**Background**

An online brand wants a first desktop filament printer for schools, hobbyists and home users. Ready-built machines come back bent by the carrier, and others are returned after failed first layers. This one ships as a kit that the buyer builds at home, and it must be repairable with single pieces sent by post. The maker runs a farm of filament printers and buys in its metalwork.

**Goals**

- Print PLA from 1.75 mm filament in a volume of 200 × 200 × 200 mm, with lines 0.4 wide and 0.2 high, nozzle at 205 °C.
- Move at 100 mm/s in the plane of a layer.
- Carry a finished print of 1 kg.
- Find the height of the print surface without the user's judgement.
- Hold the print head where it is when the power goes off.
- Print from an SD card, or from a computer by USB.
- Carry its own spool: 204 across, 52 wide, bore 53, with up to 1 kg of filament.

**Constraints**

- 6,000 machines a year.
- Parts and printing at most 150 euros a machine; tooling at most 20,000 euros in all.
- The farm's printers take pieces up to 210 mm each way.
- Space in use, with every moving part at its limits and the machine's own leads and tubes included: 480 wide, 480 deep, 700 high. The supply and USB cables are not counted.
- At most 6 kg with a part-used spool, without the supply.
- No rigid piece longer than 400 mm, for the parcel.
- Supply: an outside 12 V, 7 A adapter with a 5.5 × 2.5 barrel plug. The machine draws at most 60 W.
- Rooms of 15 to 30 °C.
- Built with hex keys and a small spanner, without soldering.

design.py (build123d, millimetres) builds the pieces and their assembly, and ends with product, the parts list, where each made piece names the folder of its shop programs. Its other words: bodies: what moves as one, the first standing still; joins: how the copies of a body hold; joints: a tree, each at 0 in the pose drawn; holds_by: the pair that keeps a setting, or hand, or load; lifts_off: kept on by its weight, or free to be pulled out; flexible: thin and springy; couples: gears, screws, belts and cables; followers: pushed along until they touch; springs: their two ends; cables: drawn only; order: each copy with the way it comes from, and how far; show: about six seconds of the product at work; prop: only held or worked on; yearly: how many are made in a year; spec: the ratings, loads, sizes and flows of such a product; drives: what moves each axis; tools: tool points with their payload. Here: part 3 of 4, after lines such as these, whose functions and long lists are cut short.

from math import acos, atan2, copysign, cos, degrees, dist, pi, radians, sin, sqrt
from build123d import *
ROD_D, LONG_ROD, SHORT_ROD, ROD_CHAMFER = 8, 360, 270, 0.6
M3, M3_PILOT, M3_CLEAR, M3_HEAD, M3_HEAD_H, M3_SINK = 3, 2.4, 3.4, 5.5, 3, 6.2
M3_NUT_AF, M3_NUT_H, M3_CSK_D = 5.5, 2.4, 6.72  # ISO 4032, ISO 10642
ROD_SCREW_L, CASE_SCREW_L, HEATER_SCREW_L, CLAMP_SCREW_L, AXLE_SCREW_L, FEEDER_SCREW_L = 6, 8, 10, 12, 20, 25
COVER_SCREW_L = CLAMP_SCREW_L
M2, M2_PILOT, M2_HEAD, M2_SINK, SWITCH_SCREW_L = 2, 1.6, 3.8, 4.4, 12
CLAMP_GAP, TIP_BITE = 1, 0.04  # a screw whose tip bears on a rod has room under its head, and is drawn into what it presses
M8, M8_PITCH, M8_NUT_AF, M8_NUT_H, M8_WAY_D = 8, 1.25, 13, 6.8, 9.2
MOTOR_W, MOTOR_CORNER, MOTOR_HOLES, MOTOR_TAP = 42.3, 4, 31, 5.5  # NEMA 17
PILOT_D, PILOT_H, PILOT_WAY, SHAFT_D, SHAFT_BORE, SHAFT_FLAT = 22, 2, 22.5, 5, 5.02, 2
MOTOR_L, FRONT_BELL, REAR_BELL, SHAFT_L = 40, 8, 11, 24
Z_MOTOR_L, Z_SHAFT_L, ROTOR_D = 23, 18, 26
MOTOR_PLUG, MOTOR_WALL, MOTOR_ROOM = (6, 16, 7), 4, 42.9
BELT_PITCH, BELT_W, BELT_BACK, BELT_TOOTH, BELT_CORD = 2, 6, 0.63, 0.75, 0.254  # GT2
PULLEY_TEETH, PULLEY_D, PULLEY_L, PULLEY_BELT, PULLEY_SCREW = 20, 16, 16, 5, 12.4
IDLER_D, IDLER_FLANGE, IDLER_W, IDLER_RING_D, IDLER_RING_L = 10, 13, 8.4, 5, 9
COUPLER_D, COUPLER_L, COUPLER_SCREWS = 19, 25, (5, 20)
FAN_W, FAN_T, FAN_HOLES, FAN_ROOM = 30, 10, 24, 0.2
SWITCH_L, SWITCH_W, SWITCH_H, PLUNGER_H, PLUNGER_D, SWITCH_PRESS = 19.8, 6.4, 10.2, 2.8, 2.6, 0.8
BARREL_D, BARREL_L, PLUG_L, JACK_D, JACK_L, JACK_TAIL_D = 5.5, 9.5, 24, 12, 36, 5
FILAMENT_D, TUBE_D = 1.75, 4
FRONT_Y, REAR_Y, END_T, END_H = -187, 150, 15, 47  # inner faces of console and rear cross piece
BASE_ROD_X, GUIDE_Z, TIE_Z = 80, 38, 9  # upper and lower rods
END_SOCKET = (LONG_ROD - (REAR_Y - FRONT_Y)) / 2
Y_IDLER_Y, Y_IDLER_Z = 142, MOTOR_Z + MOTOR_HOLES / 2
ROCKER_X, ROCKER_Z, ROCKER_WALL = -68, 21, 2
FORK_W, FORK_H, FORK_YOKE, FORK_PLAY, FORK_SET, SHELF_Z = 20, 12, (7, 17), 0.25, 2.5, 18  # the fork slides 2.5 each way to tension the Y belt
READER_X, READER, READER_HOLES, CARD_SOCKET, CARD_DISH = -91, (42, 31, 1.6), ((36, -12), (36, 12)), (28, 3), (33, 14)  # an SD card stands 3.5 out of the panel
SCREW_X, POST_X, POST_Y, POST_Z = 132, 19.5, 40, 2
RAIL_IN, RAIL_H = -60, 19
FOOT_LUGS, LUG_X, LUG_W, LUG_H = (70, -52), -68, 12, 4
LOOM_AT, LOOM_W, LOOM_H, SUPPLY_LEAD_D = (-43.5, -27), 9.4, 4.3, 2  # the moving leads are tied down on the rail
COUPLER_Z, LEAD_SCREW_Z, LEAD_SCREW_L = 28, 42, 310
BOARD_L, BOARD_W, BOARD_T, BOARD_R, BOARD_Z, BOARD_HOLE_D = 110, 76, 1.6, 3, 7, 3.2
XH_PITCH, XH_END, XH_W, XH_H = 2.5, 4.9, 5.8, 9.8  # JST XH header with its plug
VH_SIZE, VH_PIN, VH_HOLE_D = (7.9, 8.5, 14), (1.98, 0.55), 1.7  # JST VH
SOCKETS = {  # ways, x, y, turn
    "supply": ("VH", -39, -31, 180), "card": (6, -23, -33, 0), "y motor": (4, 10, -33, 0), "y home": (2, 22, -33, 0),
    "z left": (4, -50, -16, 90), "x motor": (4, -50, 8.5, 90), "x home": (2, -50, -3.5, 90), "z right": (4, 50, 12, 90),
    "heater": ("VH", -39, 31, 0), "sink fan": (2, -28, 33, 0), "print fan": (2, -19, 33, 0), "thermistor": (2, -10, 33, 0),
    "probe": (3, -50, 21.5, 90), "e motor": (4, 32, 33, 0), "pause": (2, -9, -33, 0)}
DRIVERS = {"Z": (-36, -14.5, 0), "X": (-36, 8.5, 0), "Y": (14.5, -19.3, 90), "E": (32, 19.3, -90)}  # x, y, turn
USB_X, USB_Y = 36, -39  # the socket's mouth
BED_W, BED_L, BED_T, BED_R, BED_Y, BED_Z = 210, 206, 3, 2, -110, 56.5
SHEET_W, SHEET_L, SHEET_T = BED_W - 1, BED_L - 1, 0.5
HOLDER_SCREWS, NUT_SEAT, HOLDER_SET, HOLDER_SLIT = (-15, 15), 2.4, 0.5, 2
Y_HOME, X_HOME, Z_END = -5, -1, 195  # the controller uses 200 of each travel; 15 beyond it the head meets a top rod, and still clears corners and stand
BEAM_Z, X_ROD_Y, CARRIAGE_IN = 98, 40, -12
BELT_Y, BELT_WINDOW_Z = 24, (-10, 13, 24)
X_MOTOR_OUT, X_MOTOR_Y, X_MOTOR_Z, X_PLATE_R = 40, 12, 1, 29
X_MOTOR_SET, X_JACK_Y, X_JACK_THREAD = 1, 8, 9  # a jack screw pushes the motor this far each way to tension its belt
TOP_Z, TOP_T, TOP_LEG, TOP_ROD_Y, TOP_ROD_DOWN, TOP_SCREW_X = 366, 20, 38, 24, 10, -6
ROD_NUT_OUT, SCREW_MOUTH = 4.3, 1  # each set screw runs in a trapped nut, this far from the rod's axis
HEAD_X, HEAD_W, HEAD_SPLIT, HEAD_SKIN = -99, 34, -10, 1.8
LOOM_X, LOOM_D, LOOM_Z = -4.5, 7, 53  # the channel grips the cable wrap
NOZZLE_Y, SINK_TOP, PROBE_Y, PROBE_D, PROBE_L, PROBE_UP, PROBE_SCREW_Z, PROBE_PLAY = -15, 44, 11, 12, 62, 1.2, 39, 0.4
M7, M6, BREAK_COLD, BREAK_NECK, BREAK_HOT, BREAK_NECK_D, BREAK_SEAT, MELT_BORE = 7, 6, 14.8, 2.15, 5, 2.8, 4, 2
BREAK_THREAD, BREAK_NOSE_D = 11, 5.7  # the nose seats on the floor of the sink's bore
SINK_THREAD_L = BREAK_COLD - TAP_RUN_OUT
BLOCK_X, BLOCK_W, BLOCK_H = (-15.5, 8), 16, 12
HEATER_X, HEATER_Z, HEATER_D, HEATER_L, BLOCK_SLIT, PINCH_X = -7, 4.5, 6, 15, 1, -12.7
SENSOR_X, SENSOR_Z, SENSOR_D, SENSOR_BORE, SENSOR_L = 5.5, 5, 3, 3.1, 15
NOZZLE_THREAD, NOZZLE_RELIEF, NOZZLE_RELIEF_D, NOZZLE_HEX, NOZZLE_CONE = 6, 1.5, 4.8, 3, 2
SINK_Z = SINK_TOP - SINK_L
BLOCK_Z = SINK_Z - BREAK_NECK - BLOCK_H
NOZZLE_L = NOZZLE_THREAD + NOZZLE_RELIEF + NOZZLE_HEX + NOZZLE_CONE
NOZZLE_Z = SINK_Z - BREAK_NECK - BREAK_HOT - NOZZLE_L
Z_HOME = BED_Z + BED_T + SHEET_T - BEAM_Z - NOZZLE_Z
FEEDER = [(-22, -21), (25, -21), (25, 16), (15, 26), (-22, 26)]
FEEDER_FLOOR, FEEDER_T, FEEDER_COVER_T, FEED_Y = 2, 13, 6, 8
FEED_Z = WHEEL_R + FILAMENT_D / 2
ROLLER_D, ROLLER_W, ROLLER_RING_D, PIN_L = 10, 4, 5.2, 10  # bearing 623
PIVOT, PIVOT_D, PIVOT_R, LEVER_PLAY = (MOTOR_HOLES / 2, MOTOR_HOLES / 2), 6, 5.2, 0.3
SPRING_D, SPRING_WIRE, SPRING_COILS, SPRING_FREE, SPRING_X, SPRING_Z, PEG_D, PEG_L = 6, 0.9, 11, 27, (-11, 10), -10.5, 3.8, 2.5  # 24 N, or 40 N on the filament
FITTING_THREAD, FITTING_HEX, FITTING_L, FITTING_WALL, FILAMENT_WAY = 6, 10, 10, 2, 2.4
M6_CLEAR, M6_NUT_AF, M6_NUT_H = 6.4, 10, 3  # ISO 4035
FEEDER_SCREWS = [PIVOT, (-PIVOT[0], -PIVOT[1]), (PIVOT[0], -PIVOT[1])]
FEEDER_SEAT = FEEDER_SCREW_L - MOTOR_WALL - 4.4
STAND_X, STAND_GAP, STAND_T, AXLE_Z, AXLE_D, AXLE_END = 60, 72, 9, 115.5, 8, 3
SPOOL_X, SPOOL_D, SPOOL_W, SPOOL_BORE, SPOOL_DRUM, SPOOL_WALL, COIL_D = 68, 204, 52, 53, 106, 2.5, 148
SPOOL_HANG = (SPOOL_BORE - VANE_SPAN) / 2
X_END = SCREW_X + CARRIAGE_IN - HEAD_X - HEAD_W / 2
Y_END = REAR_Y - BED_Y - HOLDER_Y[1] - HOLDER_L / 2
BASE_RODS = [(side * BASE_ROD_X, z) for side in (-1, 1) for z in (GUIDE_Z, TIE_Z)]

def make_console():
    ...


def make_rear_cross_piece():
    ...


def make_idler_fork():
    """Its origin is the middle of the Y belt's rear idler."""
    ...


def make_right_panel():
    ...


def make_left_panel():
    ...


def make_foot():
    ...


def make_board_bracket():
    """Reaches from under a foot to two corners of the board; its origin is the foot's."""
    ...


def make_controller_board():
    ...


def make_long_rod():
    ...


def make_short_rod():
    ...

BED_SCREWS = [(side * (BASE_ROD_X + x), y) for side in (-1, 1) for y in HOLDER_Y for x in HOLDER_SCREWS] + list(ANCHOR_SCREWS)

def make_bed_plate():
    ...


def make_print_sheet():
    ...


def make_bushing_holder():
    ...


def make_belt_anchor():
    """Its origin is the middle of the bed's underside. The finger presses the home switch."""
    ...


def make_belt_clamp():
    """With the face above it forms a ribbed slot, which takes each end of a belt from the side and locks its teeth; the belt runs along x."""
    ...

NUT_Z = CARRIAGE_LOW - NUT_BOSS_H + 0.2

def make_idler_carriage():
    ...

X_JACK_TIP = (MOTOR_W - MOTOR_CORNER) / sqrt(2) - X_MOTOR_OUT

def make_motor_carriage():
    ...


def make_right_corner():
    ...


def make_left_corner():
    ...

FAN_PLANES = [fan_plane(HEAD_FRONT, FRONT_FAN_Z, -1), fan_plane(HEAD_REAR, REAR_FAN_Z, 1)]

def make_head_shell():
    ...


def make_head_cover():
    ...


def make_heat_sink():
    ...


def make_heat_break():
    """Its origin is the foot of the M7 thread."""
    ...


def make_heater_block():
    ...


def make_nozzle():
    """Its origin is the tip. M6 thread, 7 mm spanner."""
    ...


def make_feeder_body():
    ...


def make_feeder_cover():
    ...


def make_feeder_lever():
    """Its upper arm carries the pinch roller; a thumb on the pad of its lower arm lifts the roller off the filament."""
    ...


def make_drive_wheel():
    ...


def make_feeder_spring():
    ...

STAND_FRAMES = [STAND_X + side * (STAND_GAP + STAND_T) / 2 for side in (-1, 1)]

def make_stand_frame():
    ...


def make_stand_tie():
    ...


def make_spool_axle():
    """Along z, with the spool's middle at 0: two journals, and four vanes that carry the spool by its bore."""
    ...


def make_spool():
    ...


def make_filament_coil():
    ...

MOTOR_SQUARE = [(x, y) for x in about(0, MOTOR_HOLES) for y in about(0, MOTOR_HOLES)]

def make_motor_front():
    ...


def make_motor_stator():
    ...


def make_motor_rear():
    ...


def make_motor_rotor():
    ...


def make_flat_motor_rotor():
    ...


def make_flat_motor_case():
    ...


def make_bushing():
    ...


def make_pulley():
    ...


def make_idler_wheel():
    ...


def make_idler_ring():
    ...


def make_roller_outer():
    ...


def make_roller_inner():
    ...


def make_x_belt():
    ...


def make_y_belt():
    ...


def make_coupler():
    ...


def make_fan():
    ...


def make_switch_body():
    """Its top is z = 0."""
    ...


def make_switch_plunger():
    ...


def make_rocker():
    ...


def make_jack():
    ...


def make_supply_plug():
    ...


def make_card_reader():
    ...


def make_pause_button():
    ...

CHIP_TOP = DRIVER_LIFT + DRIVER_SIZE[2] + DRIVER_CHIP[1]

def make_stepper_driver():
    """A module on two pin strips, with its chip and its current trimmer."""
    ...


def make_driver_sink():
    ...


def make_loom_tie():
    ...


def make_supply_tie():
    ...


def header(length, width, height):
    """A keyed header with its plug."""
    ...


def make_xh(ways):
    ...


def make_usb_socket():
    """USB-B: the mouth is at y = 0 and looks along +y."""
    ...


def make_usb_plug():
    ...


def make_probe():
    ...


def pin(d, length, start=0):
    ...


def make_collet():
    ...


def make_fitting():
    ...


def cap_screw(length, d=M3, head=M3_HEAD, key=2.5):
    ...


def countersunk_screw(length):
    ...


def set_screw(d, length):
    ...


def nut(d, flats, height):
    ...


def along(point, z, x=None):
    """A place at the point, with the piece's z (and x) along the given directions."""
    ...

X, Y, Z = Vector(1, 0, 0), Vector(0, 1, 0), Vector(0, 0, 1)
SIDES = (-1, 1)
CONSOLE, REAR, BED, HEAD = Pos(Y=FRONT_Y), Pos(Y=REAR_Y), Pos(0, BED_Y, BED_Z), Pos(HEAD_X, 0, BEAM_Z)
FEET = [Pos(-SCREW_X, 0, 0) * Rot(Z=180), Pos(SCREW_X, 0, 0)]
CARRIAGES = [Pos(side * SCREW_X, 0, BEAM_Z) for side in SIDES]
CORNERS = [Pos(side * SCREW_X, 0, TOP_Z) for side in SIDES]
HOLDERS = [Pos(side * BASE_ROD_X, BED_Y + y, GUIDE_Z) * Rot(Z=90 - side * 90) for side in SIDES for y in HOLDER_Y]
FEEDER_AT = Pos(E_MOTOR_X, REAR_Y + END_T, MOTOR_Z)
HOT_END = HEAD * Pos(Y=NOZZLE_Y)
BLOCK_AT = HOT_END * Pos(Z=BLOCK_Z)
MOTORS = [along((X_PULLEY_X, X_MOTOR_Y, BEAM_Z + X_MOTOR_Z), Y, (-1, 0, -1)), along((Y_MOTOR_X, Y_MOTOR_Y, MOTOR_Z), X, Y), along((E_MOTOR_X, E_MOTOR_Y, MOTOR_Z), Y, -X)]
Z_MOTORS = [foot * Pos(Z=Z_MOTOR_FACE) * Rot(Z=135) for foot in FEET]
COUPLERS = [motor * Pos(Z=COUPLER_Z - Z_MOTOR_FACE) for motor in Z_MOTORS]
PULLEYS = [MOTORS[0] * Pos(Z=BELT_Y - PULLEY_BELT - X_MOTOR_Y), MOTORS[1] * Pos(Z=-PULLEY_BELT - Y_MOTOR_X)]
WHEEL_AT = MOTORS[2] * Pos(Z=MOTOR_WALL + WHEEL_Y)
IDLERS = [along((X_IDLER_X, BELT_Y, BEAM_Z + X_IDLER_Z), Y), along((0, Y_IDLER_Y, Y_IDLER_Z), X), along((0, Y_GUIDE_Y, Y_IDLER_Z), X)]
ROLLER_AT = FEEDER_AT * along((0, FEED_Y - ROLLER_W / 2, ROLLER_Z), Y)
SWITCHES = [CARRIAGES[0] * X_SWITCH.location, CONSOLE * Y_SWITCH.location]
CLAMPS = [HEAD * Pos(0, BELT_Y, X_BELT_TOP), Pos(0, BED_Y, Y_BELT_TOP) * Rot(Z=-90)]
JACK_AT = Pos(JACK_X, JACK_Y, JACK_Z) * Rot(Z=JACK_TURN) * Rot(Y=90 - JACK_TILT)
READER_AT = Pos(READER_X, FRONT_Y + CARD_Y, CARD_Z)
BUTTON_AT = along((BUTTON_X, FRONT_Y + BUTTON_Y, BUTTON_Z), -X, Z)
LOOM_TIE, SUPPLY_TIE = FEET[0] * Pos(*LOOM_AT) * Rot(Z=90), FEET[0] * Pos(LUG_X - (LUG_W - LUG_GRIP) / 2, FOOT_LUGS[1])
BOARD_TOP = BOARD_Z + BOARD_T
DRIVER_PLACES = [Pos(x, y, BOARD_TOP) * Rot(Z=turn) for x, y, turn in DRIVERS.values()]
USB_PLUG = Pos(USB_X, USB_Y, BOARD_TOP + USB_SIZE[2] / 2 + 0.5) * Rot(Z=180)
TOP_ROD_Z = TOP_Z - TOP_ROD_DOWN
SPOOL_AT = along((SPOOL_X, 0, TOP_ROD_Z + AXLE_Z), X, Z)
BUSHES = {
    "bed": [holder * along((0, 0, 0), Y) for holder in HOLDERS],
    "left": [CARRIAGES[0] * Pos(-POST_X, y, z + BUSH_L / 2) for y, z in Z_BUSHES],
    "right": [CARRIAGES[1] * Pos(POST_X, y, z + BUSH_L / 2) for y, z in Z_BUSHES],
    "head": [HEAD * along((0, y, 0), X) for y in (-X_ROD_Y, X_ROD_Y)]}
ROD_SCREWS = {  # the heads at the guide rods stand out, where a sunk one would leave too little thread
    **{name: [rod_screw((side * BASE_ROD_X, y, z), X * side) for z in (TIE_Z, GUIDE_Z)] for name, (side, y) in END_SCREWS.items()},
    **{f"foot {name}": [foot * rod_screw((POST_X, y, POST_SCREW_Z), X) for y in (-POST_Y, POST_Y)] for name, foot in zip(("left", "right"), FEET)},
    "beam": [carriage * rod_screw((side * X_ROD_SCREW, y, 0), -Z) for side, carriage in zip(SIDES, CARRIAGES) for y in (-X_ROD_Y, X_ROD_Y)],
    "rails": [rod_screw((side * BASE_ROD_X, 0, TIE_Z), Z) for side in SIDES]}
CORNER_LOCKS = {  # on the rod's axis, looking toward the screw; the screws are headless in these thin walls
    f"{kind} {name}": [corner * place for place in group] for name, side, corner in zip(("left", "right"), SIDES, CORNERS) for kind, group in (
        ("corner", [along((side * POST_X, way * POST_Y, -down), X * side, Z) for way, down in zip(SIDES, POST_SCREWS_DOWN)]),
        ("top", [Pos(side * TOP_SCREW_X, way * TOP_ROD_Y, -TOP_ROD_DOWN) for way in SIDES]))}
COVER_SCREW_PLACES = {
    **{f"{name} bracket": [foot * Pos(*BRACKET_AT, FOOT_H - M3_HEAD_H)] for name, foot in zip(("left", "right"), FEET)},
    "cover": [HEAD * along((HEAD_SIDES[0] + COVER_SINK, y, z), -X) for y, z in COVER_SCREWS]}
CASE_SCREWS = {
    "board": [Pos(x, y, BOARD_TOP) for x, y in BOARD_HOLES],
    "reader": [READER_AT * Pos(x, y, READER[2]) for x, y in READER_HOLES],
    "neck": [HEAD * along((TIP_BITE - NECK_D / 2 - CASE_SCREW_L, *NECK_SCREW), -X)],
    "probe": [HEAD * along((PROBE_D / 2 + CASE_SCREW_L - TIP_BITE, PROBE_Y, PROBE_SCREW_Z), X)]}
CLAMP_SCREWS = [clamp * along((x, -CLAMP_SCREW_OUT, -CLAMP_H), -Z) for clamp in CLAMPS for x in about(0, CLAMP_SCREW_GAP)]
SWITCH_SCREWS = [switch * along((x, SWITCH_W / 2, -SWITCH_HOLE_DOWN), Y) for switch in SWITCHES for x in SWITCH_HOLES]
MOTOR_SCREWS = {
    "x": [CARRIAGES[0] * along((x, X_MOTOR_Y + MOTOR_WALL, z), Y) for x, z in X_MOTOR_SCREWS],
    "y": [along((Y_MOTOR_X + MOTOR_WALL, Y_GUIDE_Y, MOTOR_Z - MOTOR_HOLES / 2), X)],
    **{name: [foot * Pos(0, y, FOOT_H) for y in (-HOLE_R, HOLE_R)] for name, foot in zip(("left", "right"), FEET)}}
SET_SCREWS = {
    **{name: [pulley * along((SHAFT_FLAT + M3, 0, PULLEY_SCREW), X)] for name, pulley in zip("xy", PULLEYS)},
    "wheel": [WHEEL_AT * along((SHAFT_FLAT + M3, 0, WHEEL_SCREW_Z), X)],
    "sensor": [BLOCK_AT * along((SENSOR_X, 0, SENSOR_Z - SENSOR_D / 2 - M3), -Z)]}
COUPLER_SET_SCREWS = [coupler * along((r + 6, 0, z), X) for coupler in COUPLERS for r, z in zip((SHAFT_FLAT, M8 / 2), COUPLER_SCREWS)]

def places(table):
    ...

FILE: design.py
def socket_places(kind):
    return [Pos(x, y, BOARD_TOP) * Rot(Z=turn) for ways, x, y, turn in SOCKETS.values() if ways == kind]


if __name__ == "__main__":
    long_rod, short_rod, foot, bracket = make_long_rod(), make_short_rod(), make_foot(), make_board_bracket()
    holder, clamp, stand_frame, bushing = make_bushing_holder(), make_belt_clamp(), make_stand_frame(), make_bushing()
    front_bell, stator, rear_bell, motor_rotor = make_motor_front(), make_motor_stator(), make_motor_rear(), make_motor_rotor()
    flat_case, flat_rotor, coupler, pulley = make_flat_motor_case(), make_flat_motor_rotor(), make_coupler(), make_pulley()
    idler_wheel, idler_ring, fan, switch, plunger = make_idler_wheel(), make_idler_ring(), make_fan(), make_switch_body(), make_switch_plunger()
    short_screw, case_screw, cover_screw, clamp_screw = map(cap_screw, (ROD_SCREW_L, CASE_SCREW_L, COVER_SCREW_L, CLAMP_SCREW_L))
    axle_screw, feeder_screw, switch_screw = cap_screw(AXLE_SCREW_L), cap_screw(FEEDER_SCREW_L), cap_screw(SWITCH_SCREW_L, M2, M2_HEAD, 1.5)
    bed_screw, grub, rod_grub, coupler_grub = countersunk_screw(CASE_SCREW_L), set_screw(M3, 3), set_screw(M3, ROD_SCREW_L), set_screw(4, 6)
    bed_nut, lead_nut, lead_screw = nut(M3, M3_NUT_AF, M3_NUT_H), nut(M8, M8_NUT_AF, M8_NUT_H), pin(M8, LEAD_SCREW_L, -LEAD_SCREW_L)
    xh2, xh4, vh, driver, driver_sink = make_xh(2), make_xh(4), header(*VH_SIZE), make_stepper_driver(), make_driver_sink()
    assembly = Compound(children=[
        CONSOLE * make_console(),  # Console-1
        REAR * make_rear_cross_piece(),  # Rear cross piece-1
        Pos(0, Y_IDLER_Y, Y_IDLER_Z) * make_idler_fork(),  # Idler fork-1
        CONSOLE * make_left_panel(),  # Left panel-1
        CONSOLE * make_right_panel(),  # Right panel-1
        *[place * foot for place in FEET],  # Foot
        *[place * bracket for place in FEET],  # Board bracket
        *[along((x, FRONT_Y - END_SOCKET, z), Y) * long_rod for x, z in BASE_RODS],  # Long rod
        *[Pos(side * (SCREW_X + POST_X), y, POST_Z) * long_rod for side in SIDES for y in (-POST_Y, POST_Y)],  # Long rod
        *[along((-SHORT_ROD / 2, y, BEAM_Z), X) * short_rod for y in (-X_ROD_Y, X_ROD_Y)],  # Short rod
        *[along((-SHORT_ROD / 2, y, TOP_ROD_Z), X) * short_rod for y in (-TOP_ROD_Y, TOP_ROD_Y)],  # Short rod
        CORNERS[0] * make_left_corner(),  # Left corner-1
        CORNERS[1] * make_right_corner(),  # Right corner-1
        CARRIAGES[0] * make_motor_carriage(),  # Motor carriage-1
        CARRIAGES[1] * make_idler_carriage(),  # Idler carriage-1
        BED * make_bed_plate(),  # Bed plate-1
        BED * Pos(Z=BED_T) * make_print_sheet(),  # Print sheet-1
        *[place * holder for place in HOLDERS],  # Bushing holder
        BED * make_belt_anchor(),  # Belt anchor-1
        *[place * clamp for place in CLAMPS],  # Belt clamp
        HEAD * make_head_shell(),  # Head shell-1
        HEAD * make_head_cover(),  # Head cover-1
        HOT_END * Pos(Z=SINK_Z) * make_heat_sink(),  # Heat sink-1
        HOT_END * Pos(Z=SINK_Z) * make_heat_break(),  # Heat break-1
        BLOCK_AT * make_heater_block(),  # Heater block-1
        HOT_END * Pos(Z=NOZZLE_Z) * make_nozzle(),  # Nozzle-1
        FEEDER_AT * make_feeder_body(),  # Feeder body-1
        FEEDER_AT * make_feeder_cover(),  # Feeder cover-1
        FEEDER_AT * make_feeder_lever(),  # Feeder lever-1
        WHEEL_AT * make_drive_wheel(),  # Drive wheel-1
        FEEDER_AT * along((SPRING_X[0], FEED_Y, SPRING_Z), X) * make_feeder_spring(),  # Feeder spring-1
        *[Pos(x, 0, TOP_ROD_Z) * stand_frame for x in STAND_FRAMES],  # Stand frame
        Pos(STAND_X, 0, TOP_ROD_Z) * make_stand_tie(),  # Stand tie-1
        SPOOL_AT * make_spool_axle(),  # Spool axle-1
        Pos(Z=BOARD_Z) * make_controller_board(),  # Controller board-1
        Pos(Z=-SPOOL_HANG) * SPOOL_AT * make_spool(),  # Spool-1
        Pos(Z=-SPOOL_HANG) * SPOOL_AT * make_filament_coil(),  # Filament coil-1
        FEEDER_AT * along((FEEDER[0][0], FEED_Y, FEED_Z), X) * pin(FILAMENT_D, FEEDER[1][0] - FEEDER[0][0]),  # Filament-1
        *[place * front_bell for place in MOTORS],  # Motor front bell
        *[place * stator for place in MOTORS],  # Motor stator
        *[place * rear_bell for place in MOTORS],  # Motor rear bell
        *[place * motor_rotor for place in MOTORS],  # Motor rotor
        *[place * flat_case for place in Z_MOTORS],  # Z motor case
        *[place * flat_rotor for place in Z_MOTORS],  # Z motor rotor
        *[place * coupler for place in COUPLERS],  # Coupler
        *[Pos(side * SCREW_X, 0, LEAD_SCREW_Z + LEAD_SCREW_L) * lead_screw for side in SIDES],  # Lead screw
        *[place * Pos(Z=NUT_Z) * Rot(Z=30) * lead_nut for place in CARRIAGES],  # Lead nut
        *[place * bushing for place in places(BUSHES)],  # Linear bushing
        *[place * pulley for place in PULLEYS],  # Pulley
        *[place * idler_wheel for place in IDLERS],  # Idler wheel
        *[place * idler_ring for place in IDLERS],  # Idler ring
        along((0, BELT_Y, BEAM_Z), -Y, X) * make_x_belt(),  # X belt-1
        along((0, 0, 0), X, Y) * make_y_belt(),  # Y belt-1
        ROLLER_AT * make_roller_outer(),  # Pinch roller-1
        ROLLER_AT * make_roller_inner(),  # Pinch roller ring-1
        ROLLER_AT * Pos(Z=(ROLLER_W - PIN_L) / 2 - 0.4) * pin(M3, PIN_L),  # Roller pin-1
        FEEDER_AT * along((FEEDER[0][0], FEED_Y, FEED_Z), -X, Z) * make_fitting(),  # Tube fitting-1
        FEEDER_AT * along((FEEDER[0][0] + FITTING_WALL, FEED_Y, FEED_Z), X, Z) * nut(M6, M6_NUT_AF, M6_NUT_H),  # Fitting nut-1
        HOT_END * Pos(Z=SINK_TOP) * make_collet(),  # Tube collet-1
        BLOCK_AT * along((HEATER_X, -HEATER_L / 2, HEATER_Z), Y) * pin(HEATER_D, HEATER_L),  # Heater-1
        BLOCK_AT * along((SENSOR_X, -SENSOR_L / 2, SENSOR_Z), Y) * pin(SENSOR_D, SENSOR_L),  # Thermistor-1
        HEAD * Pos(0, PROBE_Y, NOZZLE_Z + PROBE_UP) * make_probe(),  # Probe-1
        *[HEAD * plane.offset(-HEAD_SKIN - FAN_T / 2 - FAN_ROOM).location * fan for plane in FAN_PLANES],  # Fan
        *[place * switch for place in SWITCHES],  # Home switch
        *[place * plunger for place in SWITCHES],  # Switch plunger
        along((ROCKER_X, FRONT_Y - END_T, ROCKER_Z), -Y, Z) * make_rocker(),  # Rocker switch-1
        JACK_AT * make_jack(),  # Supply socket-1
        JACK_AT * make_supply_plug(),  # Supply plug-1
        READER_AT * make_card_reader(),  # Card reader-1
        BUTTON_AT * make_pause_button(),  # Pause button-1
        *[place * driver for place in DRIVER_PLACES],  # Stepper driver
        *[place * Pos(Z=CHIP_TOP) * driver_sink for place in DRIVER_PLACES],  # Driver heat sink
        LOOM_TIE * make_loom_tie(),  # Loom tie-1
        SUPPLY_TIE * make_supply_tie(),  # Supply tie-1
        *[place * vh for place in socket_places("VH")],  # Power header
        *[place * xh2 for place in socket_places(2)],  # Two-way header
        socket_places(3)[0] * make_xh(3),  # Probe header-1
        *[place * xh4 for place in socket_places(4)],  # Motor header
        socket_places(6)[0] * make_xh(6),  # Card header-1
        Pos(USB_X, USB_Y, BOARD_TOP) * Rot(Z=180) * make_usb_socket(),  # USB socket-1
        USB_PLUG * make_usb_plug(),  # USB plug-1
        *[place * short_screw for place in places(ROD_SCREWS)],  # Rod screw
        *[place * Pos(Z=ROD_D / 2 + ROD_SCREW_L - TIP_BITE) * rod_grub for place in places(CORNER_LOCKS)],  # Rod set screw
        *[place * Pos(Z=ROD_NUT_OUT) * bed_nut for place in places(CORNER_LOCKS)],  # Rod nut
        *[place * case_screw for place in places(CASE_SCREWS)],  # Case screw
        *[place * cover_screw for place in places(COVER_SCREW_PLACES)],  # Cover screw
        *[place * clamp_screw for place in CLAMP_SCREWS],  # Clamp screw
        *[place * switch_screw for place in SWITCH_SCREWS],  # Switch screw
        IDLERS[0] * along((0, 0, -IDLER_RING_L / 2 - 5), -Z) * axle_screw,  # Idler screw-1
        IDLERS[1] * along((0, 0, -FORK_W / 2), -Z) * axle_screw,  # Idler screw-2
        CARRIAGES[0] * along((X_JACK_TIP + AXLE_SCREW_L - TIP_BITE, X_JACK_Y, X_MOTOR_Z), X) * axle_screw,  # X tension screw-1
        REAR * along((0, END_T, Y_IDLER_Z), Y) * clamp_screw,  # Y tension screw-1
        IDLERS[2] * Pos(Z=IDLER_RING_L / 2) * axle_screw,  # Guide screw-1
        *[place * case_screw for place in places(MOTOR_SCREWS)],  # Motor screw
        BLOCK_AT * along((PINCH_X, 0, 0), -Z) * cap_screw(HEATER_SCREW_L),  # Heater screw-1
        *[FEEDER_AT * along((x, FEEDER_SEAT, z), Y) * feeder_screw for x, z in FEEDER_SCREWS],  # Feeder screw

        *[BED * Pos(x, y, BED_T) * bed_screw for x, y in BED_SCREWS],  # Bed screw
        *[BED * Pos(x, y, -NUT_SEAT - M3_NUT_H) * bed_nut for x, y in BED_SCREWS],  # Bed nut
        *[place * grub for place in places(SET_SCREWS)],  # Set screw
        *[place * coupler_grub for place in COUPLER_SET_SCREWS],  # Coupler screw
    ])


def n(piece, *numbers):
    """Names of copies."""
    return [f"{piece}-{k}" for k in numbers or (1,)]


def of(piece, table, *groups):
    """Names of the copies in these groups of a table of places."""
    owners = [key for key, group in table.items() for _ in group]
    return [f"{piece}-{k}" for k, key in enumerate(owners, 1) if key in groups]


def made(name, material, finish, **more):
    return {name: {"folder": name.lower().replace(" ", "_"), "material": material, "finish": finish, **more}}


def thread(male, d, pitch, start, end):
    return {"male": male, "d": d, "pitch": pitch, "from": list(start), "to": list(end)}


def forming_screw(length, d=M3, pitch=0.5):
    return {"bought": f"DIN 7500 E thread-forming socket screw M{d}x{length}", "material": "steel", "finish": "zinc steel", "threads": [thread(True, d, -pitch, (0, 0, 0), (0, 0, -length))]}


def put(copies, way=None, travel=30, **more):
    return {"put": copies, **({"from": list(way), "travel": travel} if way else {}), **more}


def one_by_one(copies, way, travel=30):
    return [put([copy], way, travel) for copy in copies]


def motor(k):
    return [f"Motor {part}-{k}" for part in ("front bell", "stator", "rear bell", "rotor")]


def idler(k):
    return n("Idler wheel", k) + n("Idler ring", k)


def turn_of(place, axis=Z):
    """A place's origin and one of its directions, as a joint wants them."""
    return {"at": list(place.position), "axis": list((place * Pos(axis)).position - place.position)}


rod_screws = lambda *groups: of("Rod screw", ROD_SCREWS, *groups) + of("Rod set screw", CORNER_LOCKS, *groups)
rod_nuts = lambda name: of("Rod nut", CORNER_LOCKS, f"corner {name}", f"top {name}")
case_screws = lambda *groups: of("Case screw", CASE_SCREWS, *groups)
cover_screws = lambda *groups: of("Cover screw", COVER_SCREW_PLACES, *groups)
motor_screws = lambda *groups: of("Motor screw", MOTOR_SCREWS, *groups)
set_screws = lambda *groups: of("Set screw", SET_SCREWS, *groups)
bushes = lambda *groups: of("Linear bushing", BUSHES, *groups)
GREY, ORANGE, WHITE = "#4b4f57 plastic", "#f47b0c plastic", "white plastic"
# The printed pieces are PLA, but for those that the X, Y and feeder motors warm and the head round the heater block
WARM_PIECES = {**dict.fromkeys(("Console", "Rear cross piece", "Motor carriage", "Feeder body", "Feeder cover", "Feeder lever"), "PETG"),
               **dict.fromkeys(("Head shell", "Head cover"), "ABS")}
STEPPER = "NEMA 17 stepper motor 42 x 40, 1.8 deg, 1.3 A, 0.4 N m"
FLAT_STEPPER = "NEMA 17 flat stepper motor 42 x 23, 1.8 deg, 0.7 A, 0.13 N m"
FILAMENT_SPOOL = "spool 204 x 52, bore 53, of PLA filament 1.75, part used"
MOTOR_THREADS = [thread(False, M3, 0.5, (x, y, 0), (x, y, -MOTOR_TAP)) for x, y in MOTOR_SQUARE]
HEADERS = n("Power header", 1, 2) + n("Two-way header", 1, 2, 3, 4, 5, 6) + n("Probe header") + n("Motor header", 1, 2, 3, 4, 5) + n("Card header") + n("USB socket")
BED_COUNT, DRIVER_COUNT = range(1, len(BED_SCREWS) + 1), range(1, len(DRIVERS) + 1)


def on(body, *points):
    return [(body, Vector(p)) for p in points]


def leaving(body, place, point, way, length=6):
    """The first stretch of a cable: straight out of a terminal that is given in a piece's coordinates."""
    return on(body, *((place * Pos(Vector(point) + Vector(way) * s)).position for s in (0, length)))


def into(socket, way, aside=0, r=9):
    """The last stretch of a cable: an arch from the side way, down into a plug on the board."""
    ways, x, y, _ = SOCKETS[socket]
    top, out = Vector(x + aside, y, BOARD_TOP + (VH_SIZE[2] if ways == "VH" else XH_H)), Vector(way).normalized() * r
    return on("frame", top + out * 1.9 + Z * (r / 2 + 2), top + out + Z * (r + 2), top + out * 0.13 + Z * (r / 2 + 2), top)


def cable(d, finish, *stretches):
    stops = [stop for stretch in stretches for stop in stretch]
    runs = [(b[1] - a[1]).normalized() for a, b in zip(stops, stops[1:])]
    ways = [runs[0], *((a + b).normalized() for a, b in zip(runs, runs[1:])), runs[-1]]
    return {"d": d, "finish": finish, "through": [[body, [round(v, 2) for v in point], [round(v, 3) for v in way]] for (body, point), way in zip(stops, ways)]}


def twin(lead, second, way=X):
    """Two cores side by side along one lead's way."""
    shifts = [Vector(way) * side * lead["d"] * 0.55 for side in SIDES]
    return [{**lead, "finish": finish, "through": [[body, [round(v, 2) for v in Vector(point) + shift], run] for body, point, run in lead["through"]]}
            for finish, shift in zip((lead["finish"], second), shifts)]


def motor_lead(body, place, length):
    return leaving(body, place, (MOTOR_W / 2 + MOTOR_PLUG[0], 0, 1 - length + MOTOR_PLUG[2] / 2), X)


def in_head(*points):
    return on("head", *((HEAD * Pos(p)).position for p in points))


LOOM = in_head((LOOM_X, 22, LOOM_Z), (LOOM_X, 32, LOOM_Z), (LOOM_X, 42, LOOM_Z), (2, 72, 58)) + on("frame", (-62, 125, 128), (-130, 120, 100), (-215, 55, 62), (-251, -10, 48), (-229, -50, 44), (-188, -52, 40), (-165, -12, 37))


def tied_down(aside, up):
    """Over the left foot, behind the coupler, and through the tie on its rail; aside and up are the lead's place in the bundle."""
    tie = LOOM_TIE.position
    return on("frame", *(Vector(x, y + aside, z + up) for x, y, z in ((-147, 17, 32), (-124, tie.Y, 31), (tie.X - 8, tie.Y, RAIL_H + 0.8), (tie.X, tie.Y, RAIL_H), (tie.X + 14, tie.Y, RAIL_H + 0.1))))


def head_lead(d, finish, k, start, in_tie, *end):
    """One of the head's leads: from its part through the wrap and the tie to its plug."""
    offset = Vector(1.6 * cos(k), 0, 1.6 * sin(k))
    return cable(d, finish, start, [(body, p + offset) for body, p in LOOM], tied_down(*in_tie), *end)


def over_head(x, y):
    """Up the channel in the head's cover, and back along its top."""
    return in_head((x, y, 12), (x, y, 42), (x + 0.5, y + 6, 51), (x + 2, -2, 52))


HEATER_END, SENSOR_END = (HEATER_X, NOZZLE_Y - HEATER_L / 2, BLOCK_Z + HEATER_Z), (SENSOR_X, NOZZLE_Y - SENSOR_L / 2, BLOCK_Z + SENSOR_Z)
FEED_LINE = (FEEDER_AT * Pos(0, FEED_Y, FEED_Z)).position
TUBE = on("frame", FEED_LINE + X * FEEDER[0][0], FEED_LINE + X * -45, (-50, 174, 28), (-99, 171, 36), (-121, 143, 92), (-116, 76, 228)) + on("beam", (-97, 43, 330), (-76, 6, 403), (-67, -33, 345)) + in_head((2, -18, 110), (0, NOZZLE_Y, SINK_TOP + 4))
X_LOOP = on("frame", (-236, -70, 14), (-241, -150, 2), (-224, -174, 2), (-205, -155, 2), (-198, -100, 2), (-190, -62, 14), (-168, -17, 30))
BEHIND = on("frame", (-60, 38, 23), (-48, 46, 24))  # round the heater's plug
IN_TIE = [on("frame", *(SUPPLY_TIE.position + Vector(side * 0.55 * SUPPLY_LEAD_D, y, RAIL_H - LUG_H - SUPPLY_LEAD_D / 2) for y in (6, -6))) for side in SIDES]
FERRITE = on("frame", (-106, 212, 22), (-90, 212, 47))
RED, BLACK = "red plastic", "black rubber"

# Supply: 12 V 7 A from the outside adapter, which shuts down by itself under overload, by the 10 A in-line socket, 0.8 mm2 leads and the rocker switch
#   to the board's 6.3 A fuse and a transistor that blocks reversed polarity; the machine draws 4.7 A at most. The rocker cuts all drives and the heater.
# 12 V rail: four A4988 drivers under heat sinks, each by a four-core lead; heater 2.5 A on Q2. X, Y and feeder are set to 1.3 A at the crest of the sine,
#   0.9 A rms, which is half of their motors' rated heat; both Z motors in parallel to 1.4 A, and are switched off between moves, as their screws lock.
# 12 V for the head, behind a resettable fuse of 0.5 A: print fan 0.1 A on Q3; heat sink fan 0.1 A, always on; probe 15 mA.
# 5 V rail, 0.15 A from the board's regulator: controller, USB bridge and card reader; inputs for both home switches, pause button, probe and thermistor.
CABLES = [
    cable(TUBE_D, WHITE, TUBE, in_head((0, NOZZLE_Y, SINK_Z + BREAK_COLD - BREAK_SEAT))),
    cable(FILAMENT_D, WHITE, on("frame", (SPOOL_X, 61, 513), (SPOOL_X, 120, 440), (95, 165, 335), (141, 170, 200), (132, 172, 100), (100, 173, 41), FEED_LINE + X * 34, FEED_LINE + X * FEEDER[1][0])),
    *[head_lead(1.6, "red silicone rubber", k, in_head(Vector(HEATER_END) + X * (k * 2 - 1), (HEATER_X - 3 + k, -26.5, -5 - k)) + over_head(-13.8 + 2 * k, -26),
                (2 + 1.7 * k, 0.85), into("heater", (-1, -0.1, 0), 4 * k - 2)) for k in (0, 1)],
    *twin(head_lead(0.9, "white PTFE plastic", 2, in_head(SENSOR_END, (2, -27.5, -6), (-7, -27, -2)) + over_head(-12.5, -23), (3.2, 2.2), BEHIND, into("thermistor", (-1, 0.8, 0))), "white PTFE plastic", X + Y),
    *twin(head_lead(1, RED, 3, in_head((-13.8, -33, 36.5), (-13.8, -27, 38), (-13.8, -23.5, 45), (-13, -17, 50), (-10, -2, 50)), (3.2, 3.5), BEHIND[:1], into("sink fan", (-1, 0.6, 0))), BLACK, X + Y),
    *twin(head_lead(1, RED, 4, in_head((-11.5, 26, 39), (-11.5, 22.5, 44), (-11.3, 21.5, 53), (-8, 19, 58)), (0.6, 3.3), BEHIND, into("print fan", (-1, 0.9, 0))), BLACK, X + Y),
    head_lead(2.6, "grey plastic", 5, in_head((0, PROBE_Y, NOZZLE_Z + PROBE_UP + PROBE_L + 4), (-1.5, PROBE_Y + 3, 52)), (-0.2, 1.35), into("probe", (-1, 0.2, 0))),
    cable(7, BLACK, LOOM),
    cable(3, BLACK, motor_lead("beam", MOTORS[0], MOTOR_L), X_LOOP, tied_down(-3.1, 1.55), into("x motor", (-1, 0.6, 0))),
    *twin(cable(1.1, BLACK, leaving("beam", SWITCHES[0], (0, 1.5, -SWITCH_H - 2), Y, 19), on("beam", (-143, -25, 75), (-170, -26, 67), (-197, -30, 66)),
                [(body, p + Z * 2.2) for body, p in X_LOOP], tied_down(-2.3, 3.7), into("x home", (-0.7, 1, 0))), BLACK, X + Y),
    cable(3, BLACK, motor_lead("frame", MOTORS[1], MOTOR_L), on("frame", (-34, -122, 9), (-10, -92, 4), (8, -66, 10)), into("y motor", -Y)),
    *twin(cable(1.1, BLACK, leaving("frame", SWITCHES[1], (0, -1.5, -SWITCH_H - 2), -Y, 10), on("frame", (28, -182, 19), (27, -160, 8), (24, -100, 4), (22, -64, 10)), into("y home", -Y)), BLACK),
    cable(3, BLACK, motor_lead("frame", MOTORS[2], MOTOR_L)[:1], on("frame", (8, 119, 18), (8, 98, 6), (20, 70, 5), (29, 57, 12)), into("e motor", Y)),
    *[cable(2.6, BLACK, motor_lead("frame", place, Z_MOTOR_L), on("frame", *((side * x, side * y, z) for x, y, z in ((103, 33, 11), (98, 34, 20), (88, 28, 22.5), (76, 21, 22)))), into(name, X * side))
      for place, side, name in zip(Z_MOTORS, SIDES, ("z left", "z right"))],
    cable(2.6, "grey plastic", leaving("frame", READER_AT, (37, 0, READER[2] + 6), Z, 3), on("frame", (-42, -100, 33), (-30, -80, 22), (-24, -60, 19)), into("card", -Y)),
    *twin(cable(1, BLACK, leaving("frame", BUTTON_AT, (0, 0, 0), -Z, 10), on("frame", (-62, -143, 17), (-42, -128, 8), (-26, -104, 7), (-14, -70, 12)), into("pause", -Y)), BLACK, X + Y),
    cable(SUPPLY_LEAD_D, RED, leaving("frame", JACK_AT, (0, 1.1, -JACK_L), -Z, 2), on("frame", (-44, 67, 4), (-56, 65, 10)), IN_TIE[0],
          on("frame", (-65, 25, 9), (-65, -80, 8), (-67, -150, 9), (ROCKER_X, -174, ROCKER_Z - 3.5), (ROCKER_X, -185, ROCKER_Z - 3.5))),
    cable(SUPPLY_LEAD_D, RED, on("frame", (ROCKER_X, -185, ROCKER_Z + 3.5), (ROCKER_X, -175, ROCKER_Z + 3.5), (-62, -142, 9), (-61, -100, 7), (-40, -66, 12)), into("supply", -Y, 2)),
    cable(SUPPLY_LEAD_D, BLACK, leaving("frame", JACK_AT, (0, -1.1, -JACK_L), -Z, 2), on("frame", (-41, 65, 4), (-54, 63, 10)), IN_TIE[1],
          on("frame", (-61, 25, 9), (-61, -40, 8), (-52, -62, 8), (-44, -58, 15)), into("supply", -Y, -2)),
    cable(3.5, BLACK, leaving("frame", JACK_AT, (0, 0, PLUG_L), Z), on("frame", (-114, 147, 18), (-122, 174, 10), (-118, 200, 8)), FERRITE, on("frame", (-66, 212, 65), (-35, 212, 46), (-5, 212, 15), (22, 214, 2), (60, 216, 2))),
    cable(13, BLACK, FERRITE),
    cable(4, "#1f55b8 plastic", leaving("frame", USB_PLUG, (0, 26, 0), Y), on("frame", (50, -86, 11), (65, -72, 9), (66, -40, 8), (64, 20, 9), (52, 55, 10), (58, 86, 13), (82, 94, 17), (115, 92, 13), (155, 96, 9), (210, 102, 5), (275, 95, 2), (340, 64, 2), (382, 30, 2))),
]

product = {
    "name": "Desktop FDM 3D printer with a rod frame",
    "yearly": 6000,
    "pieces": {
        **{k: v for name in ("Console", "Rear cross piece", "Idler fork", "Left panel", "Right panel", "Foot", "Board bracket", "Left corner", "Right corner", "Motor carriage", "Idler carriage")
           for k, v in made(name, WARM_PIECES.get(name, "PLA"), GREY).items()},
        **{k: v for name in ("Bushing holder", "Belt anchor", "Belt clamp", "Head shell", "Head cover", "Feeder body", "Feeder cover", "Feeder lever")
           for k, v in made(name, WARM_PIECES.get(name, "PLA"), ORANGE).items()},
        **{k: v for name in ("Stand frame", "Stand tie", "Spool axle") for k, v in made(name, "PLA", WHITE).items()},
        **made("Long rod", "hardened shaft steel", "steel"),
        **made("Short rod", "hardened shaft steel", "steel"),
        **made("Bed plate", "aluminium 5052-H32", "aluminium"),
        **made("Print sheet", "PC", "#ee7a0a plastic"),
        **made("Heat sink", "aluminium 6061-T6", "aluminium", threads=[thread(False, M7, 1, (0, 0, 0), (0, 0, SINK_THREAD_L))]),
        **made("Heat break", "stainless steel 303", "stainless steel", threads=[
            thread(True, M7, 1, (0, 0, 0), (0, 0, BREAK_THREAD)), thread(True, M6, 1, (0, 0, -BREAK_NECK), (0, 0, -BREAK_NECK - BREAK_HOT))]),
        **made("Heater block", "aluminium 6061-T6", "aluminium", threads=[thread(False, M6, 1, (0, 0, 0), (0, 0, BLOCK_H))]),
        **made("Nozzle", "brass C360", "brass", threads=[thread(True, M6, 1, (0, 0, NOZZLE_L), (0, 0, NOZZLE_L - NOZZLE_THREAD))]),
        **made("Drive wheel", "brass C360", "brass"),
        **made("Feeder spring", "stainless steel 304", "stainless steel"),
        **made("Controller board", "FR4", "green plastic"),
        "Spool": {"bought": FILAMENT_SPOOL, "material": "PC", "finish": "clear", "grams": 230, "prop": True},
        "Filament coil": {"bought": FILAMENT_SPOOL, "material": "PLA", "finish": WHITE, "grams": 380, "prop": True},
        "Filament": {"bought": "PLA filament 1.75 in the feeder", "material": "PLA", "finish": WHITE, "prop": True},
        "Motor front bell": {"bought": STEPPER, "material": "aluminium", "finish": "aluminium", "grams": 30, "threads": MOTOR_THREADS},
        "Motor stator": {"bought": STEPPER, "material": "steel", "finish": "blackened steel", "grams": 150},
        "Motor rear bell": {"bought": STEPPER, "material": "aluminium", "finish": "aluminium", "grams": 35},
        "Motor rotor": {"bought": STEPPER, "material": "steel", "finish": "steel", "grams": 65},
        "Z motor case": {"bought": FLAT_STEPPER, "material": "steel", "finish": "aluminium", "grams": 105, "threads": MOTOR_THREADS},
        "Z motor rotor": {"bought": FLAT_STEPPER, "material": "steel", "finish": "steel", "grams": 30},
        "Coupler": {"bought": "slit shaft coupler 19 x 25, 5 to 8", "material": "aluminium", "finish": "aluminium", "grams": 15,
                    "threads": [thread(False, 4, 0.7, (COUPLER_D / 2, 0, z), (r, 0, z)) for r, z in zip((SHAFT_D / 2, M8 / 2), COUPLER_SCREWS)]},
        "Lead screw": {"bought": f"ROD M8x{LEAD_SCREW_L}"},
        "Lead nut": {"bought": "ISO4032 M8"},
        "Linear bushing": {"bought": "LM8UU linear ball bushing 8 x 15 x 24", "material": "steel", "finish": "steel", "grams": 13},
        "Pulley": {"bought": "GT2 pulley, 20 teeth, bore 5", "material": "aluminium", "finish": "aluminium", "grams": 6,
                   "threads": [thread(False, M3, 0.5, (PULLEY_D / 2, 0, PULLEY_SCREW), (SHAFT_D / 2, 0, PULLEY_SCREW))]},
        "Idler wheel": {"bought": "flanged ball bearing idler 3 x 10 x 9", "material": "steel", "finish": "steel", "grams": 3},
        "Idler ring": {"bought": "flanged ball bearing idler 3 x 10 x 9", "material": "steel", "finish": "steel", "grams": 1},
        # Each belt is tensioned to about 22 N a run by its screw.
        "X belt": {"bought": "GT2 toothed belt, 2 mm pitch, 6 wide, 664 long", "material": "rubber", "finish": "black rubber", "grams": 6},
        "Y belt": {"bought": "GT2 toothed belt, 2 mm pitch, 6 wide, 686 long", "material": "rubber", "finish": "black rubber", "grams": 6},
        "Pinch roller": {"bought": "BEARING 623"},
        "Pinch roller ring": {"bought": "BEARING 623"},
        "Roller pin": {"bought": f"ISO2338 3x{PIN_L}"},
        "Tube fitting": {"bought": "push-in fitting PC4-M6", "material": "brass", "finish": "nickel", "grams": 4, "threads": [thread(True, M6, 1, (0, 0, 0), (0, 0, -FITTING_THREAD))]},
        "Fitting nut": {"bought": "ISO4035 M6"},
        "Tube collet": {"bought": "press-in tube collet for 4 mm tube", "material": "brass", "finish": "nickel", "grams": 1},
        "Heater": {"bought": "cartridge heater 6 x 15, 12 V 30 W", "material": "steel", "finish": "stainless steel", "grams": 3},
        "Thermistor": {"bought": "NTC thermistor cartridge 3 x 15, 100 kOhm", "material": "copper", "finish": "copper", "grams": 1},
        "Probe": {"bought": "inductive probe M12 x 62, 8 mm range, NPN, 12 V, Z home switch", "material": "brass", "finish": "nickel", "grams": 28},
        "Fan": {"bought": "fan 30 x 30 x 10, 12 V 1 W", "material": "PBT", "finish": "black plastic", "grams": 8},
        "Home switch": {"bought": "microswitch 20 x 6.4 x 10, home switch", "material": "PBT", "finish": "black plastic", "grams": 1.5},
        "Switch plunger": {"bought": "microswitch 20 x 6.4 x 10, home switch", "material": "PBT", "finish": "red plastic", "grams": 0.1},
        "Rocker switch": {"bought": "SWITCH rocker", "finish": "red plastic"},
        "Supply socket": {"bought": "in-line barrel socket 5.5 x 2.5, 10 A, moulded on its leads", "material": "PVC", "finish": "black plastic", "grams": 6},
        "Supply plug": {"bought": "barrel plug 5.5 x 2.5 of the 12 V 7 A adapter", "material": "PVC", "finish": "black plastic", "grams": 5},
        "Card reader": {"bought": "SD card reader module with push-push socket, 5 V, SPI", "material": "FR4", "finish": "blue plastic", "grams": 8},
        "Pause button": {"bought": "tactile push button 4.5 x 4.5, 12 V 50 mA, on leads", "material": "PBT", "finish": "black plastic", "grams": 0.2},
        "Stepper driver": {"bought": "A4988 stepper driver module 15 x 20, 2 A with a heat sink", "material": "FR4", "finish": "green plastic", "grams": 2},
        "Driver heat sink": {"bought": "self-adhesive heat sink 9 x 9 x 12", "material": "aluminium", "finish": "aluminium", "grams": 1.3},
        **{name: {"bought": "cable tie 2.5 x 100", "material": "PA6", "finish": "black plastic", "grams": 0.2, "flexible": True} for name in ("Loom tie", "Supply tie")},
        "Power header": {"bought": "JST VH 2-way connector, 10 A", "material": "PA6", "finish": WHITE, "grams": 1.5},
        "Two-way header": {"bought": "JST XH 2-way connector, 3 A", "material": "PA6", "finish": WHITE, "grams": 0.5},
        "Probe header": {"bought": "JST XH 3-way connector, 3 A", "material": "PA6", "finish": WHITE, "grams": 0.7},
        "Motor header": {"bought": "JST XH 4-way connector, 3 A", "material": "PA6", "finish": WHITE, "grams": 0.9},
        "Card header": {"bought": "JST XH 6-way connector, 3 A", "material": "PA6", "finish": WHITE, "grams": 1.2},
        "USB socket": {"bought": "USB-B socket", "material": "steel", "finish": "nickel", "grams": 3},
        "USB plug": {"bought": "USB-B plug of the host cable", "material": "PVC", "finish": "blue plastic", "grams": 6},
        "Rod screw": forming_screw(ROD_SCREW_L),
        "Rod set screw": {"bought": f"ISO4026 M3x{ROD_SCREW_L}", "finish": "zinc steel"},
        "Rod nut": {"bought": "ISO4032 M3"},
        "Case screw": forming_screw(CASE_SCREW_L),
        "Cover screw": forming_screw(COVER_SCREW_L),
        "Clamp screw": forming_screw(CLAMP_SCREW_L),
        "Switch screw": forming_screw(SWITCH_SCREW_L, M2, 0.4),
        "Idler screw": forming_screw(AXLE_SCREW_L),
        "X tension screw": forming_screw(AXLE_SCREW_L),
        "Y tension screw": forming_screw(CLAMP_SCREW_L),
        "Guide screw": {"bought": f"ISO4762 M3x{AXLE_SCREW_L}", "finish": "zinc steel"},
        "Motor screw": {"bought": f"ISO4762 M3x{CASE_SCREW_L}", "finish": "zinc steel"},
        "Heater screw": {"bought": f"ISO4762 M3x{HEATER_SCREW_L}"},
        "Feeder screw": {"bought": f"ISO4762 M3x{FEEDER_SCREW_L}", "finish": "zinc steel"},
        "Bed screw": {"bought": f"ISO10642 M3x{CASE_SCREW_L}"},
        "Bed nut": {"bought": "ISO4032 M3"},
        # Those on pulleys, drive wheel and couplers go in with thread-locking compound
        "Set screw": {"bought": "ISO4026 M3x3"},
        "Coupler screw": {"bought": "ISO4026 M4x6"},
    },
    "bodies": {
        "frame": n("Console"),
        "bed": n("Bed plate") + n("Print sheet") + n("Bushing holder", 1, 2, 3, 4) + bushes("bed") + n("Belt anchor") + n("Belt clamp", 2) + n("Clamp screw", 3, 4)
        + n("Bed screw", *BED_COUNT) + n("Bed nut", *BED_COUNT),
        "beam": n("Motor carriage") + n("Idler carriage") + n("Short rod", 1, 2) + bushes("left", "right") + n("Lead nut", 1, 2) + motor(1)[:3] + motor_screws("x")
        + n("Idler ring") + n("Idler screw") + n("X tension screw") + rod_screws("beam") + n("X belt") + n("Home switch") + n("Switch screw", 1, 2),
        "head": n("Head shell") + n("Head cover") + bushes("head") + n("Heat sink") + n("Heat break") + n("Heater block") + n("Nozzle") + n("Tube collet") + n("Heater")
        + n("Thermistor") + n("Heater screw") + set_screws("sensor") + n("Probe") + n("Fan", 1, 2) + n("Belt clamp") + n("Clamp screw", 1, 2) + case_screws("neck", "probe") + cover_screws("cover"),
        "x rotor": n("Motor rotor", 1) + n("Pulley", 1) + set_screws("x"),
        "y rotor": n("Motor rotor", 2) + n("Pulley", 2) + set_screws("y"),
        "feed rotor": n("Motor rotor", 3) + n("Drive wheel") + set_screws("wheel"),
        **{f"{name} screw": n("Z motor rotor", k) + n("Coupler", k) + n("Lead screw", k) + n("Coupler screw", 2 * k - 1, 2 * k) for k, name in ((1, "left"), (2, "right"))},
        "x idler": n("Idler wheel", 1), "y idler": n("Idler wheel", 2), "y guide": n("Idler wheel", 3),
        "lever": n("Feeder lever") + n("Roller pin") + n("Pinch roller ring"),
        "roller": n("Pinch roller"),
        "x plunger": n("Switch plunger", 1), "y plunger": n("Switch plunger", 2),
        "spool": n("Spool axle") + n("Spool") + n("Filament coil"),
    },
    "joins": [
        *[[bush, f"Bushing holder-{k}", "snap"] for k, bush in enumerate(bushes("bed"), 1)],
        [bushes("head")[1], "Head shell-1", "press"],
        # The beam's weight keeps it on its nuts
        *[[copy, carriage, how] for carriage, side, k in (("Motor carriage-1", "left", 1), ("Idler carriage-1", "right", 2))
          for copies, how in ((bushes(side), "snap"), (n("Lead nut", k), "press")) for copy in copies],
        *[[copy, f"{name.title()} corner-1", "press"] for name in ("left", "right") for copy in rod_nuts(name)[2:]],  # the posts' nuts are gripped by two flats
        ["Pause button-1", "Left panel-1", "press"],
        ["Loom tie-1", "Foot-1", "tie"], ["Supply tie-1", "Foot-1", "tie"],
        ["Rocker switch-1", "Console-1", "snap"],
        ["Print sheet-1", "Bed plate-1", "glue"],  # self-adhesive
        ["Heater-1", "Heater block-1", "clamp"],
        ["Tube collet-1", "Heat sink-1", "press"],
        ["Roller pin-1", "Feeder lever-1", "press"],  # a light push fit at most: the feeder's floor and cover keep the pin in
        ["Supply plug-1", "Supply socket-1", "press"], ["USB plug-1", "USB socket-1", "press"],  # plugged in by hand and held by their contact springs
        *[[copy, "Controller board-1", "solder"] for copy in HEADERS + n("Stepper driver", *DRIVER_COUNT)],
        *[[f"Driver heat sink-{k}", f"Stepper driver-{k}", "glue"] for k in DRIVER_COUNT],  # by their heat-conducting tape
        *[["Stand tie-1", frame, "press"] for frame in n("Stand frame", 1, 2)],
        *[[frame, rod, "snap"] for frame in n("Stand frame", 1, 2) for rod in n("Short rod", 3, 4)],
        ["Spool-1", "Spool axle-1", "rests"],
    ],
    "joints": [
        {"name": "y", "type": "slide", "on": "frame", "moves": "bed", "at": [BASE_ROD_X, BED_Y, GUIDE_Z], "axis": [0, 1, 0], "range": [Y_HOME, Y_END]},
        {"name": "z", "type": "slide", "on": "frame", "moves": "beam", "at": [SCREW_X + POST_X, POST_Y, BEAM_Z], "axis": [0, 0, 1], "range": [Z_HOME, Z_END]},
        {"name": "x", "type": "slide", "on": "beam", "moves": "head", "at": [HEAD_X, X_ROD_Y, BEAM_Z], "axis": [1, 0, 0], "range": [X_HOME, X_END]},
        {"name": "feed", "type": "hinge", "on": "frame", "moves": "feed rotor", **turn_of(MOTORS[2], -Z)},
        {"name": "x rotor", "type": "hinge", "on": "beam", "moves": "x rotor", **turn_of(MOTORS[0])},
        {"name": "y rotor", "type": "hinge", "on": "frame", "moves": "y rotor", **turn_of(MOTORS[1])},
        *[{"name": name, "type": "hinge", "on": "frame", "moves": name, **turn_of(place)} for name, place in zip(("left screw", "right screw"), Z_MOTORS)],
        *[{"name": name, "type": "hinge", "on": on, "moves": name, **turn_of(place)} for name, on, place in zip(("x idler", "y idler", "y guide"), ("beam", "frame", "frame"), IDLERS)],
        # The spring holds the lever on the filament, and a thumb opens it; with no filament it closes 2.4 degrees more, onto the body
        {"name": "lever", "type": "hinge", "on": "frame", "moves": "lever", **turn_of(FEEDER_AT * Pos(PIVOT[0], FEED_Y, PIVOT[1]), Y), "range": [0, 5], "holds_by": "hand"},
        {"name": "roller", "type": "hinge", "on": "lever", "moves": "roller", **turn_of(ROLLER_AT)},
        *[{"name": name, "type": "slide", "on": on, "moves": name, **turn_of(place), "range": [-1, 0]} for name, on, place in zip(("x plunger", "y plunger"), ("beam", "frame"), SWITCHES)],
        {"name": "spool", "type": "hinge", "on": "frame", "moves": "spool", **turn_of(SPOOL_AT, -Z), "lifts_off": True},
    ],
    "couples": [
        {"follows": "x rotor", "drive": "x", "ratio": 360 / (PULLEY_TEETH * BELT_PITCH), "between": ["Pulley-1", "Belt clamp-1"], "belt": "X belt-1"},
        {"follows": "y rotor", "drive": "y", "ratio": -360 / (PULLEY_TEETH * BELT_PITCH), "between": ["Pulley-2", "Belt clamp-2"], "belt": "Y belt-1"},
        {"follows": "x idler", "drive": "x rotor", "between": ["Idler wheel-1", "Pulley-1"], "belt": "X belt-1"},
        {"follows": "y idler", "drive": "y rotor", "between": ["Idler wheel-2", "Pulley-2"], "belt": "Y belt-1"},
        {"follows": "y guide", "drive": "y rotor", "between": ["Idler wheel-3", "Pulley-2"], "belt": "Y belt-1"},
        *[{"follows": name, "drive": "z", "ratio": -360 / M8_PITCH, "between": [f"Lead screw-{k}", f"Lead nut-{k}"]} for k, name in ((1, "left screw"), (2, "right screw"))],
    ],
    "followers": [{"joint": "x plunger", "between": ["Switch plunger-1", "Head cover-1"], "toward": 1},
                  {"joint": "y plunger", "between": ["Switch plunger-2", "Belt anchor-1"], "toward": 1}],
    "springs": [{"copy": "Feeder spring-1", **{end: [body, list((FEEDER_AT * Pos(x, FEED_Y, SPRING_Z)).position)] for end, body, x in zip(("from", "to"), ("frame", "lever"), SPRING_X)}}],
    "drives": [  # rated at 0.7 of the motors' holding torque
        {"joint": "x", "by": ["Motor stator-1", "Motor rotor-1"], "rated": 44, "peak": 60, "speed": 100},
        {"joint": "y", "by": ["Motor stator-2", "Motor rotor-2"], "rated": 44, "peak": 60, "speed": 100},
        # Two motors lift the beam, one on each screw, at an efficiency of 0.2; the forces are those of both, and the left one is named
        {"joint": "z", "by": ["Z motor case-1", "Z motor rotor-1"], "rated": 180, "peak": 260, "speed": 4},
        {"joint": "feed", "by": ["Motor stator-3", "Motor rotor-3"], "rated": 0.28, "peak": 0.4, "speed": 550},
    ],
    "tools": [{"on": "Nozzle-1", "at": [HEAD_X, NOZZLE_Y, BEAM_Z + NOZZLE_Z], "payload_kg": 0},
              {"on": "Print sheet-1", "at": [0, BED_Y, BED_Z + BED_T + SHEET_T], "payload_kg": 1}],
    "cables": CABLES,
    "order": [
        {"group": "console", "steps": [
            put(n("Console")),
            put(n("Rocker switch"), -Y),
            put(n("Home switch", 2) + n("Switch plunger", 2), Y), put(n("Switch screw", 3, 4), Z, 20),
            {"group": "y drive", "steps": [put(motor(2)), put(n("Pulley", 2), X), put(set_screws("y"), Y, 10)]},
            put(["@y drive"], Y, 60),
            put(motor_screws("y"), X, 15),
            put(idler(3), Y),
            put(n("Guide screw"), X)]},
        {"group": "rear", "steps": [
            put(n("Rear cross piece")),
            {"group": "fork", "steps": [put(n("Idler fork")), put(idler(2), -Y), put(n("Idler screw", 2), -X)]},
            put(["@fork"], -Y), put(n("Y tension screw"), Y, 15),
            {"group": "feed drive", "steps": [put(motor(3)), put(n("Drive wheel"), Y), put(set_screws("wheel"), -X, 10)]},
            put(["@feed drive"], -Y, 50),
            put(n("Feeder body"), Y),
            {"group": "lever", "steps": [put(n("Feeder lever")), put(n("Pinch roller") + n("Pinch roller ring"), -Z, 15), put(n("Roller pin"), Y, 15)]},
            put(["@lever"], Y), put(n("Feeder spring"), Y), put(n("Fitting nut"), Y), put(n("Feeder cover"), Y),
            put(n("Feeder screw", 1, 2, 3), Y), put(n("Tube fitting"), -X, 15)]},
        *[{"group": f"{name} foot", "steps": [
            put(n("Foot", k)),
            put(n("Z motor case", k) + n("Z motor rotor", k), -Z, 50),
            put(motor_screws(name), Z, 15),
            put(n("Coupler", k), Z), put(n("Coupler screw", 2 * k - 1), turn_of(COUPLERS[k - 1], X)["axis"], 10),
            put(n("Board bracket", k), -Z), put(cover_screws(f"{name} bracket"), Z, 15)]} for k, name in ((1, "left"), (2, "right"))],
        {"group": "card panel", "steps": [put(n("Left panel")), put(n("Card reader"), X), put(case_screws("reader"), Z, 15), put(n("Pause button"), -X, 10)]},
        *[{"group": f"holder {k}", "steps": [put(n("Bushing holder", k)), put([bush], -Y if k < 3 else Y), put(n("Bed nut", 2 * k - 1, 2 * k), -Z, 10)]}
          for k, bush in enumerate(bushes("bed"), 1)],
        {"group": "anchor", "steps": [put(n("Belt anchor")), put(n("Bed nut", 9, 10), -Z, 10), put(n("Belt clamp", 2), -Z), put(n("Clamp screw", 3, 4), -Z, 14)]},
        {"group": "bed", "steps": [  # the holders' screws are tightened once the bed runs on its rods
            put(n("Bed plate")),
            *[step for k in (1, 2, 3, 4) for step in (put([f"@holder {k}"], -Z), put(n("Bed screw", 2 * k - 1, 2 * k), Z, 15))],
            put(["@anchor"], -Z), put(n("Bed screw", 9, 10), Z, 15)]},
        put(["@console"]),
        put(n("Long rod", 1, 2, 3, 4), Y),
        put(rod_screws("console left"), -X, 15), put(rod_screws("console right"), X, 15),
        put(["@card panel"], Y, 370), put(n("Right panel"), Y, 370),
        put(["@left foot"], Y, 270), put(["@right foot"], Y, 270), put(rod_screws("rails"), Z, 10),
        {"group": "board", "steps": [put(n("Controller board")), put(HEADERS + n("Stepper driver", *DRIVER_COUNT), Z, 15), put(n("Driver heat sink", *DRIVER_COUNT), Z, 15)]},
        put(["@board"], Z, 60), put(case_screws("board"), Z, 15),
        put(["@bed"], Y, 380),
        put(["@rear"], Y),
        put(rod_screws("rear left"), -X, 15), put(rod_screws("rear right"), X, 15),
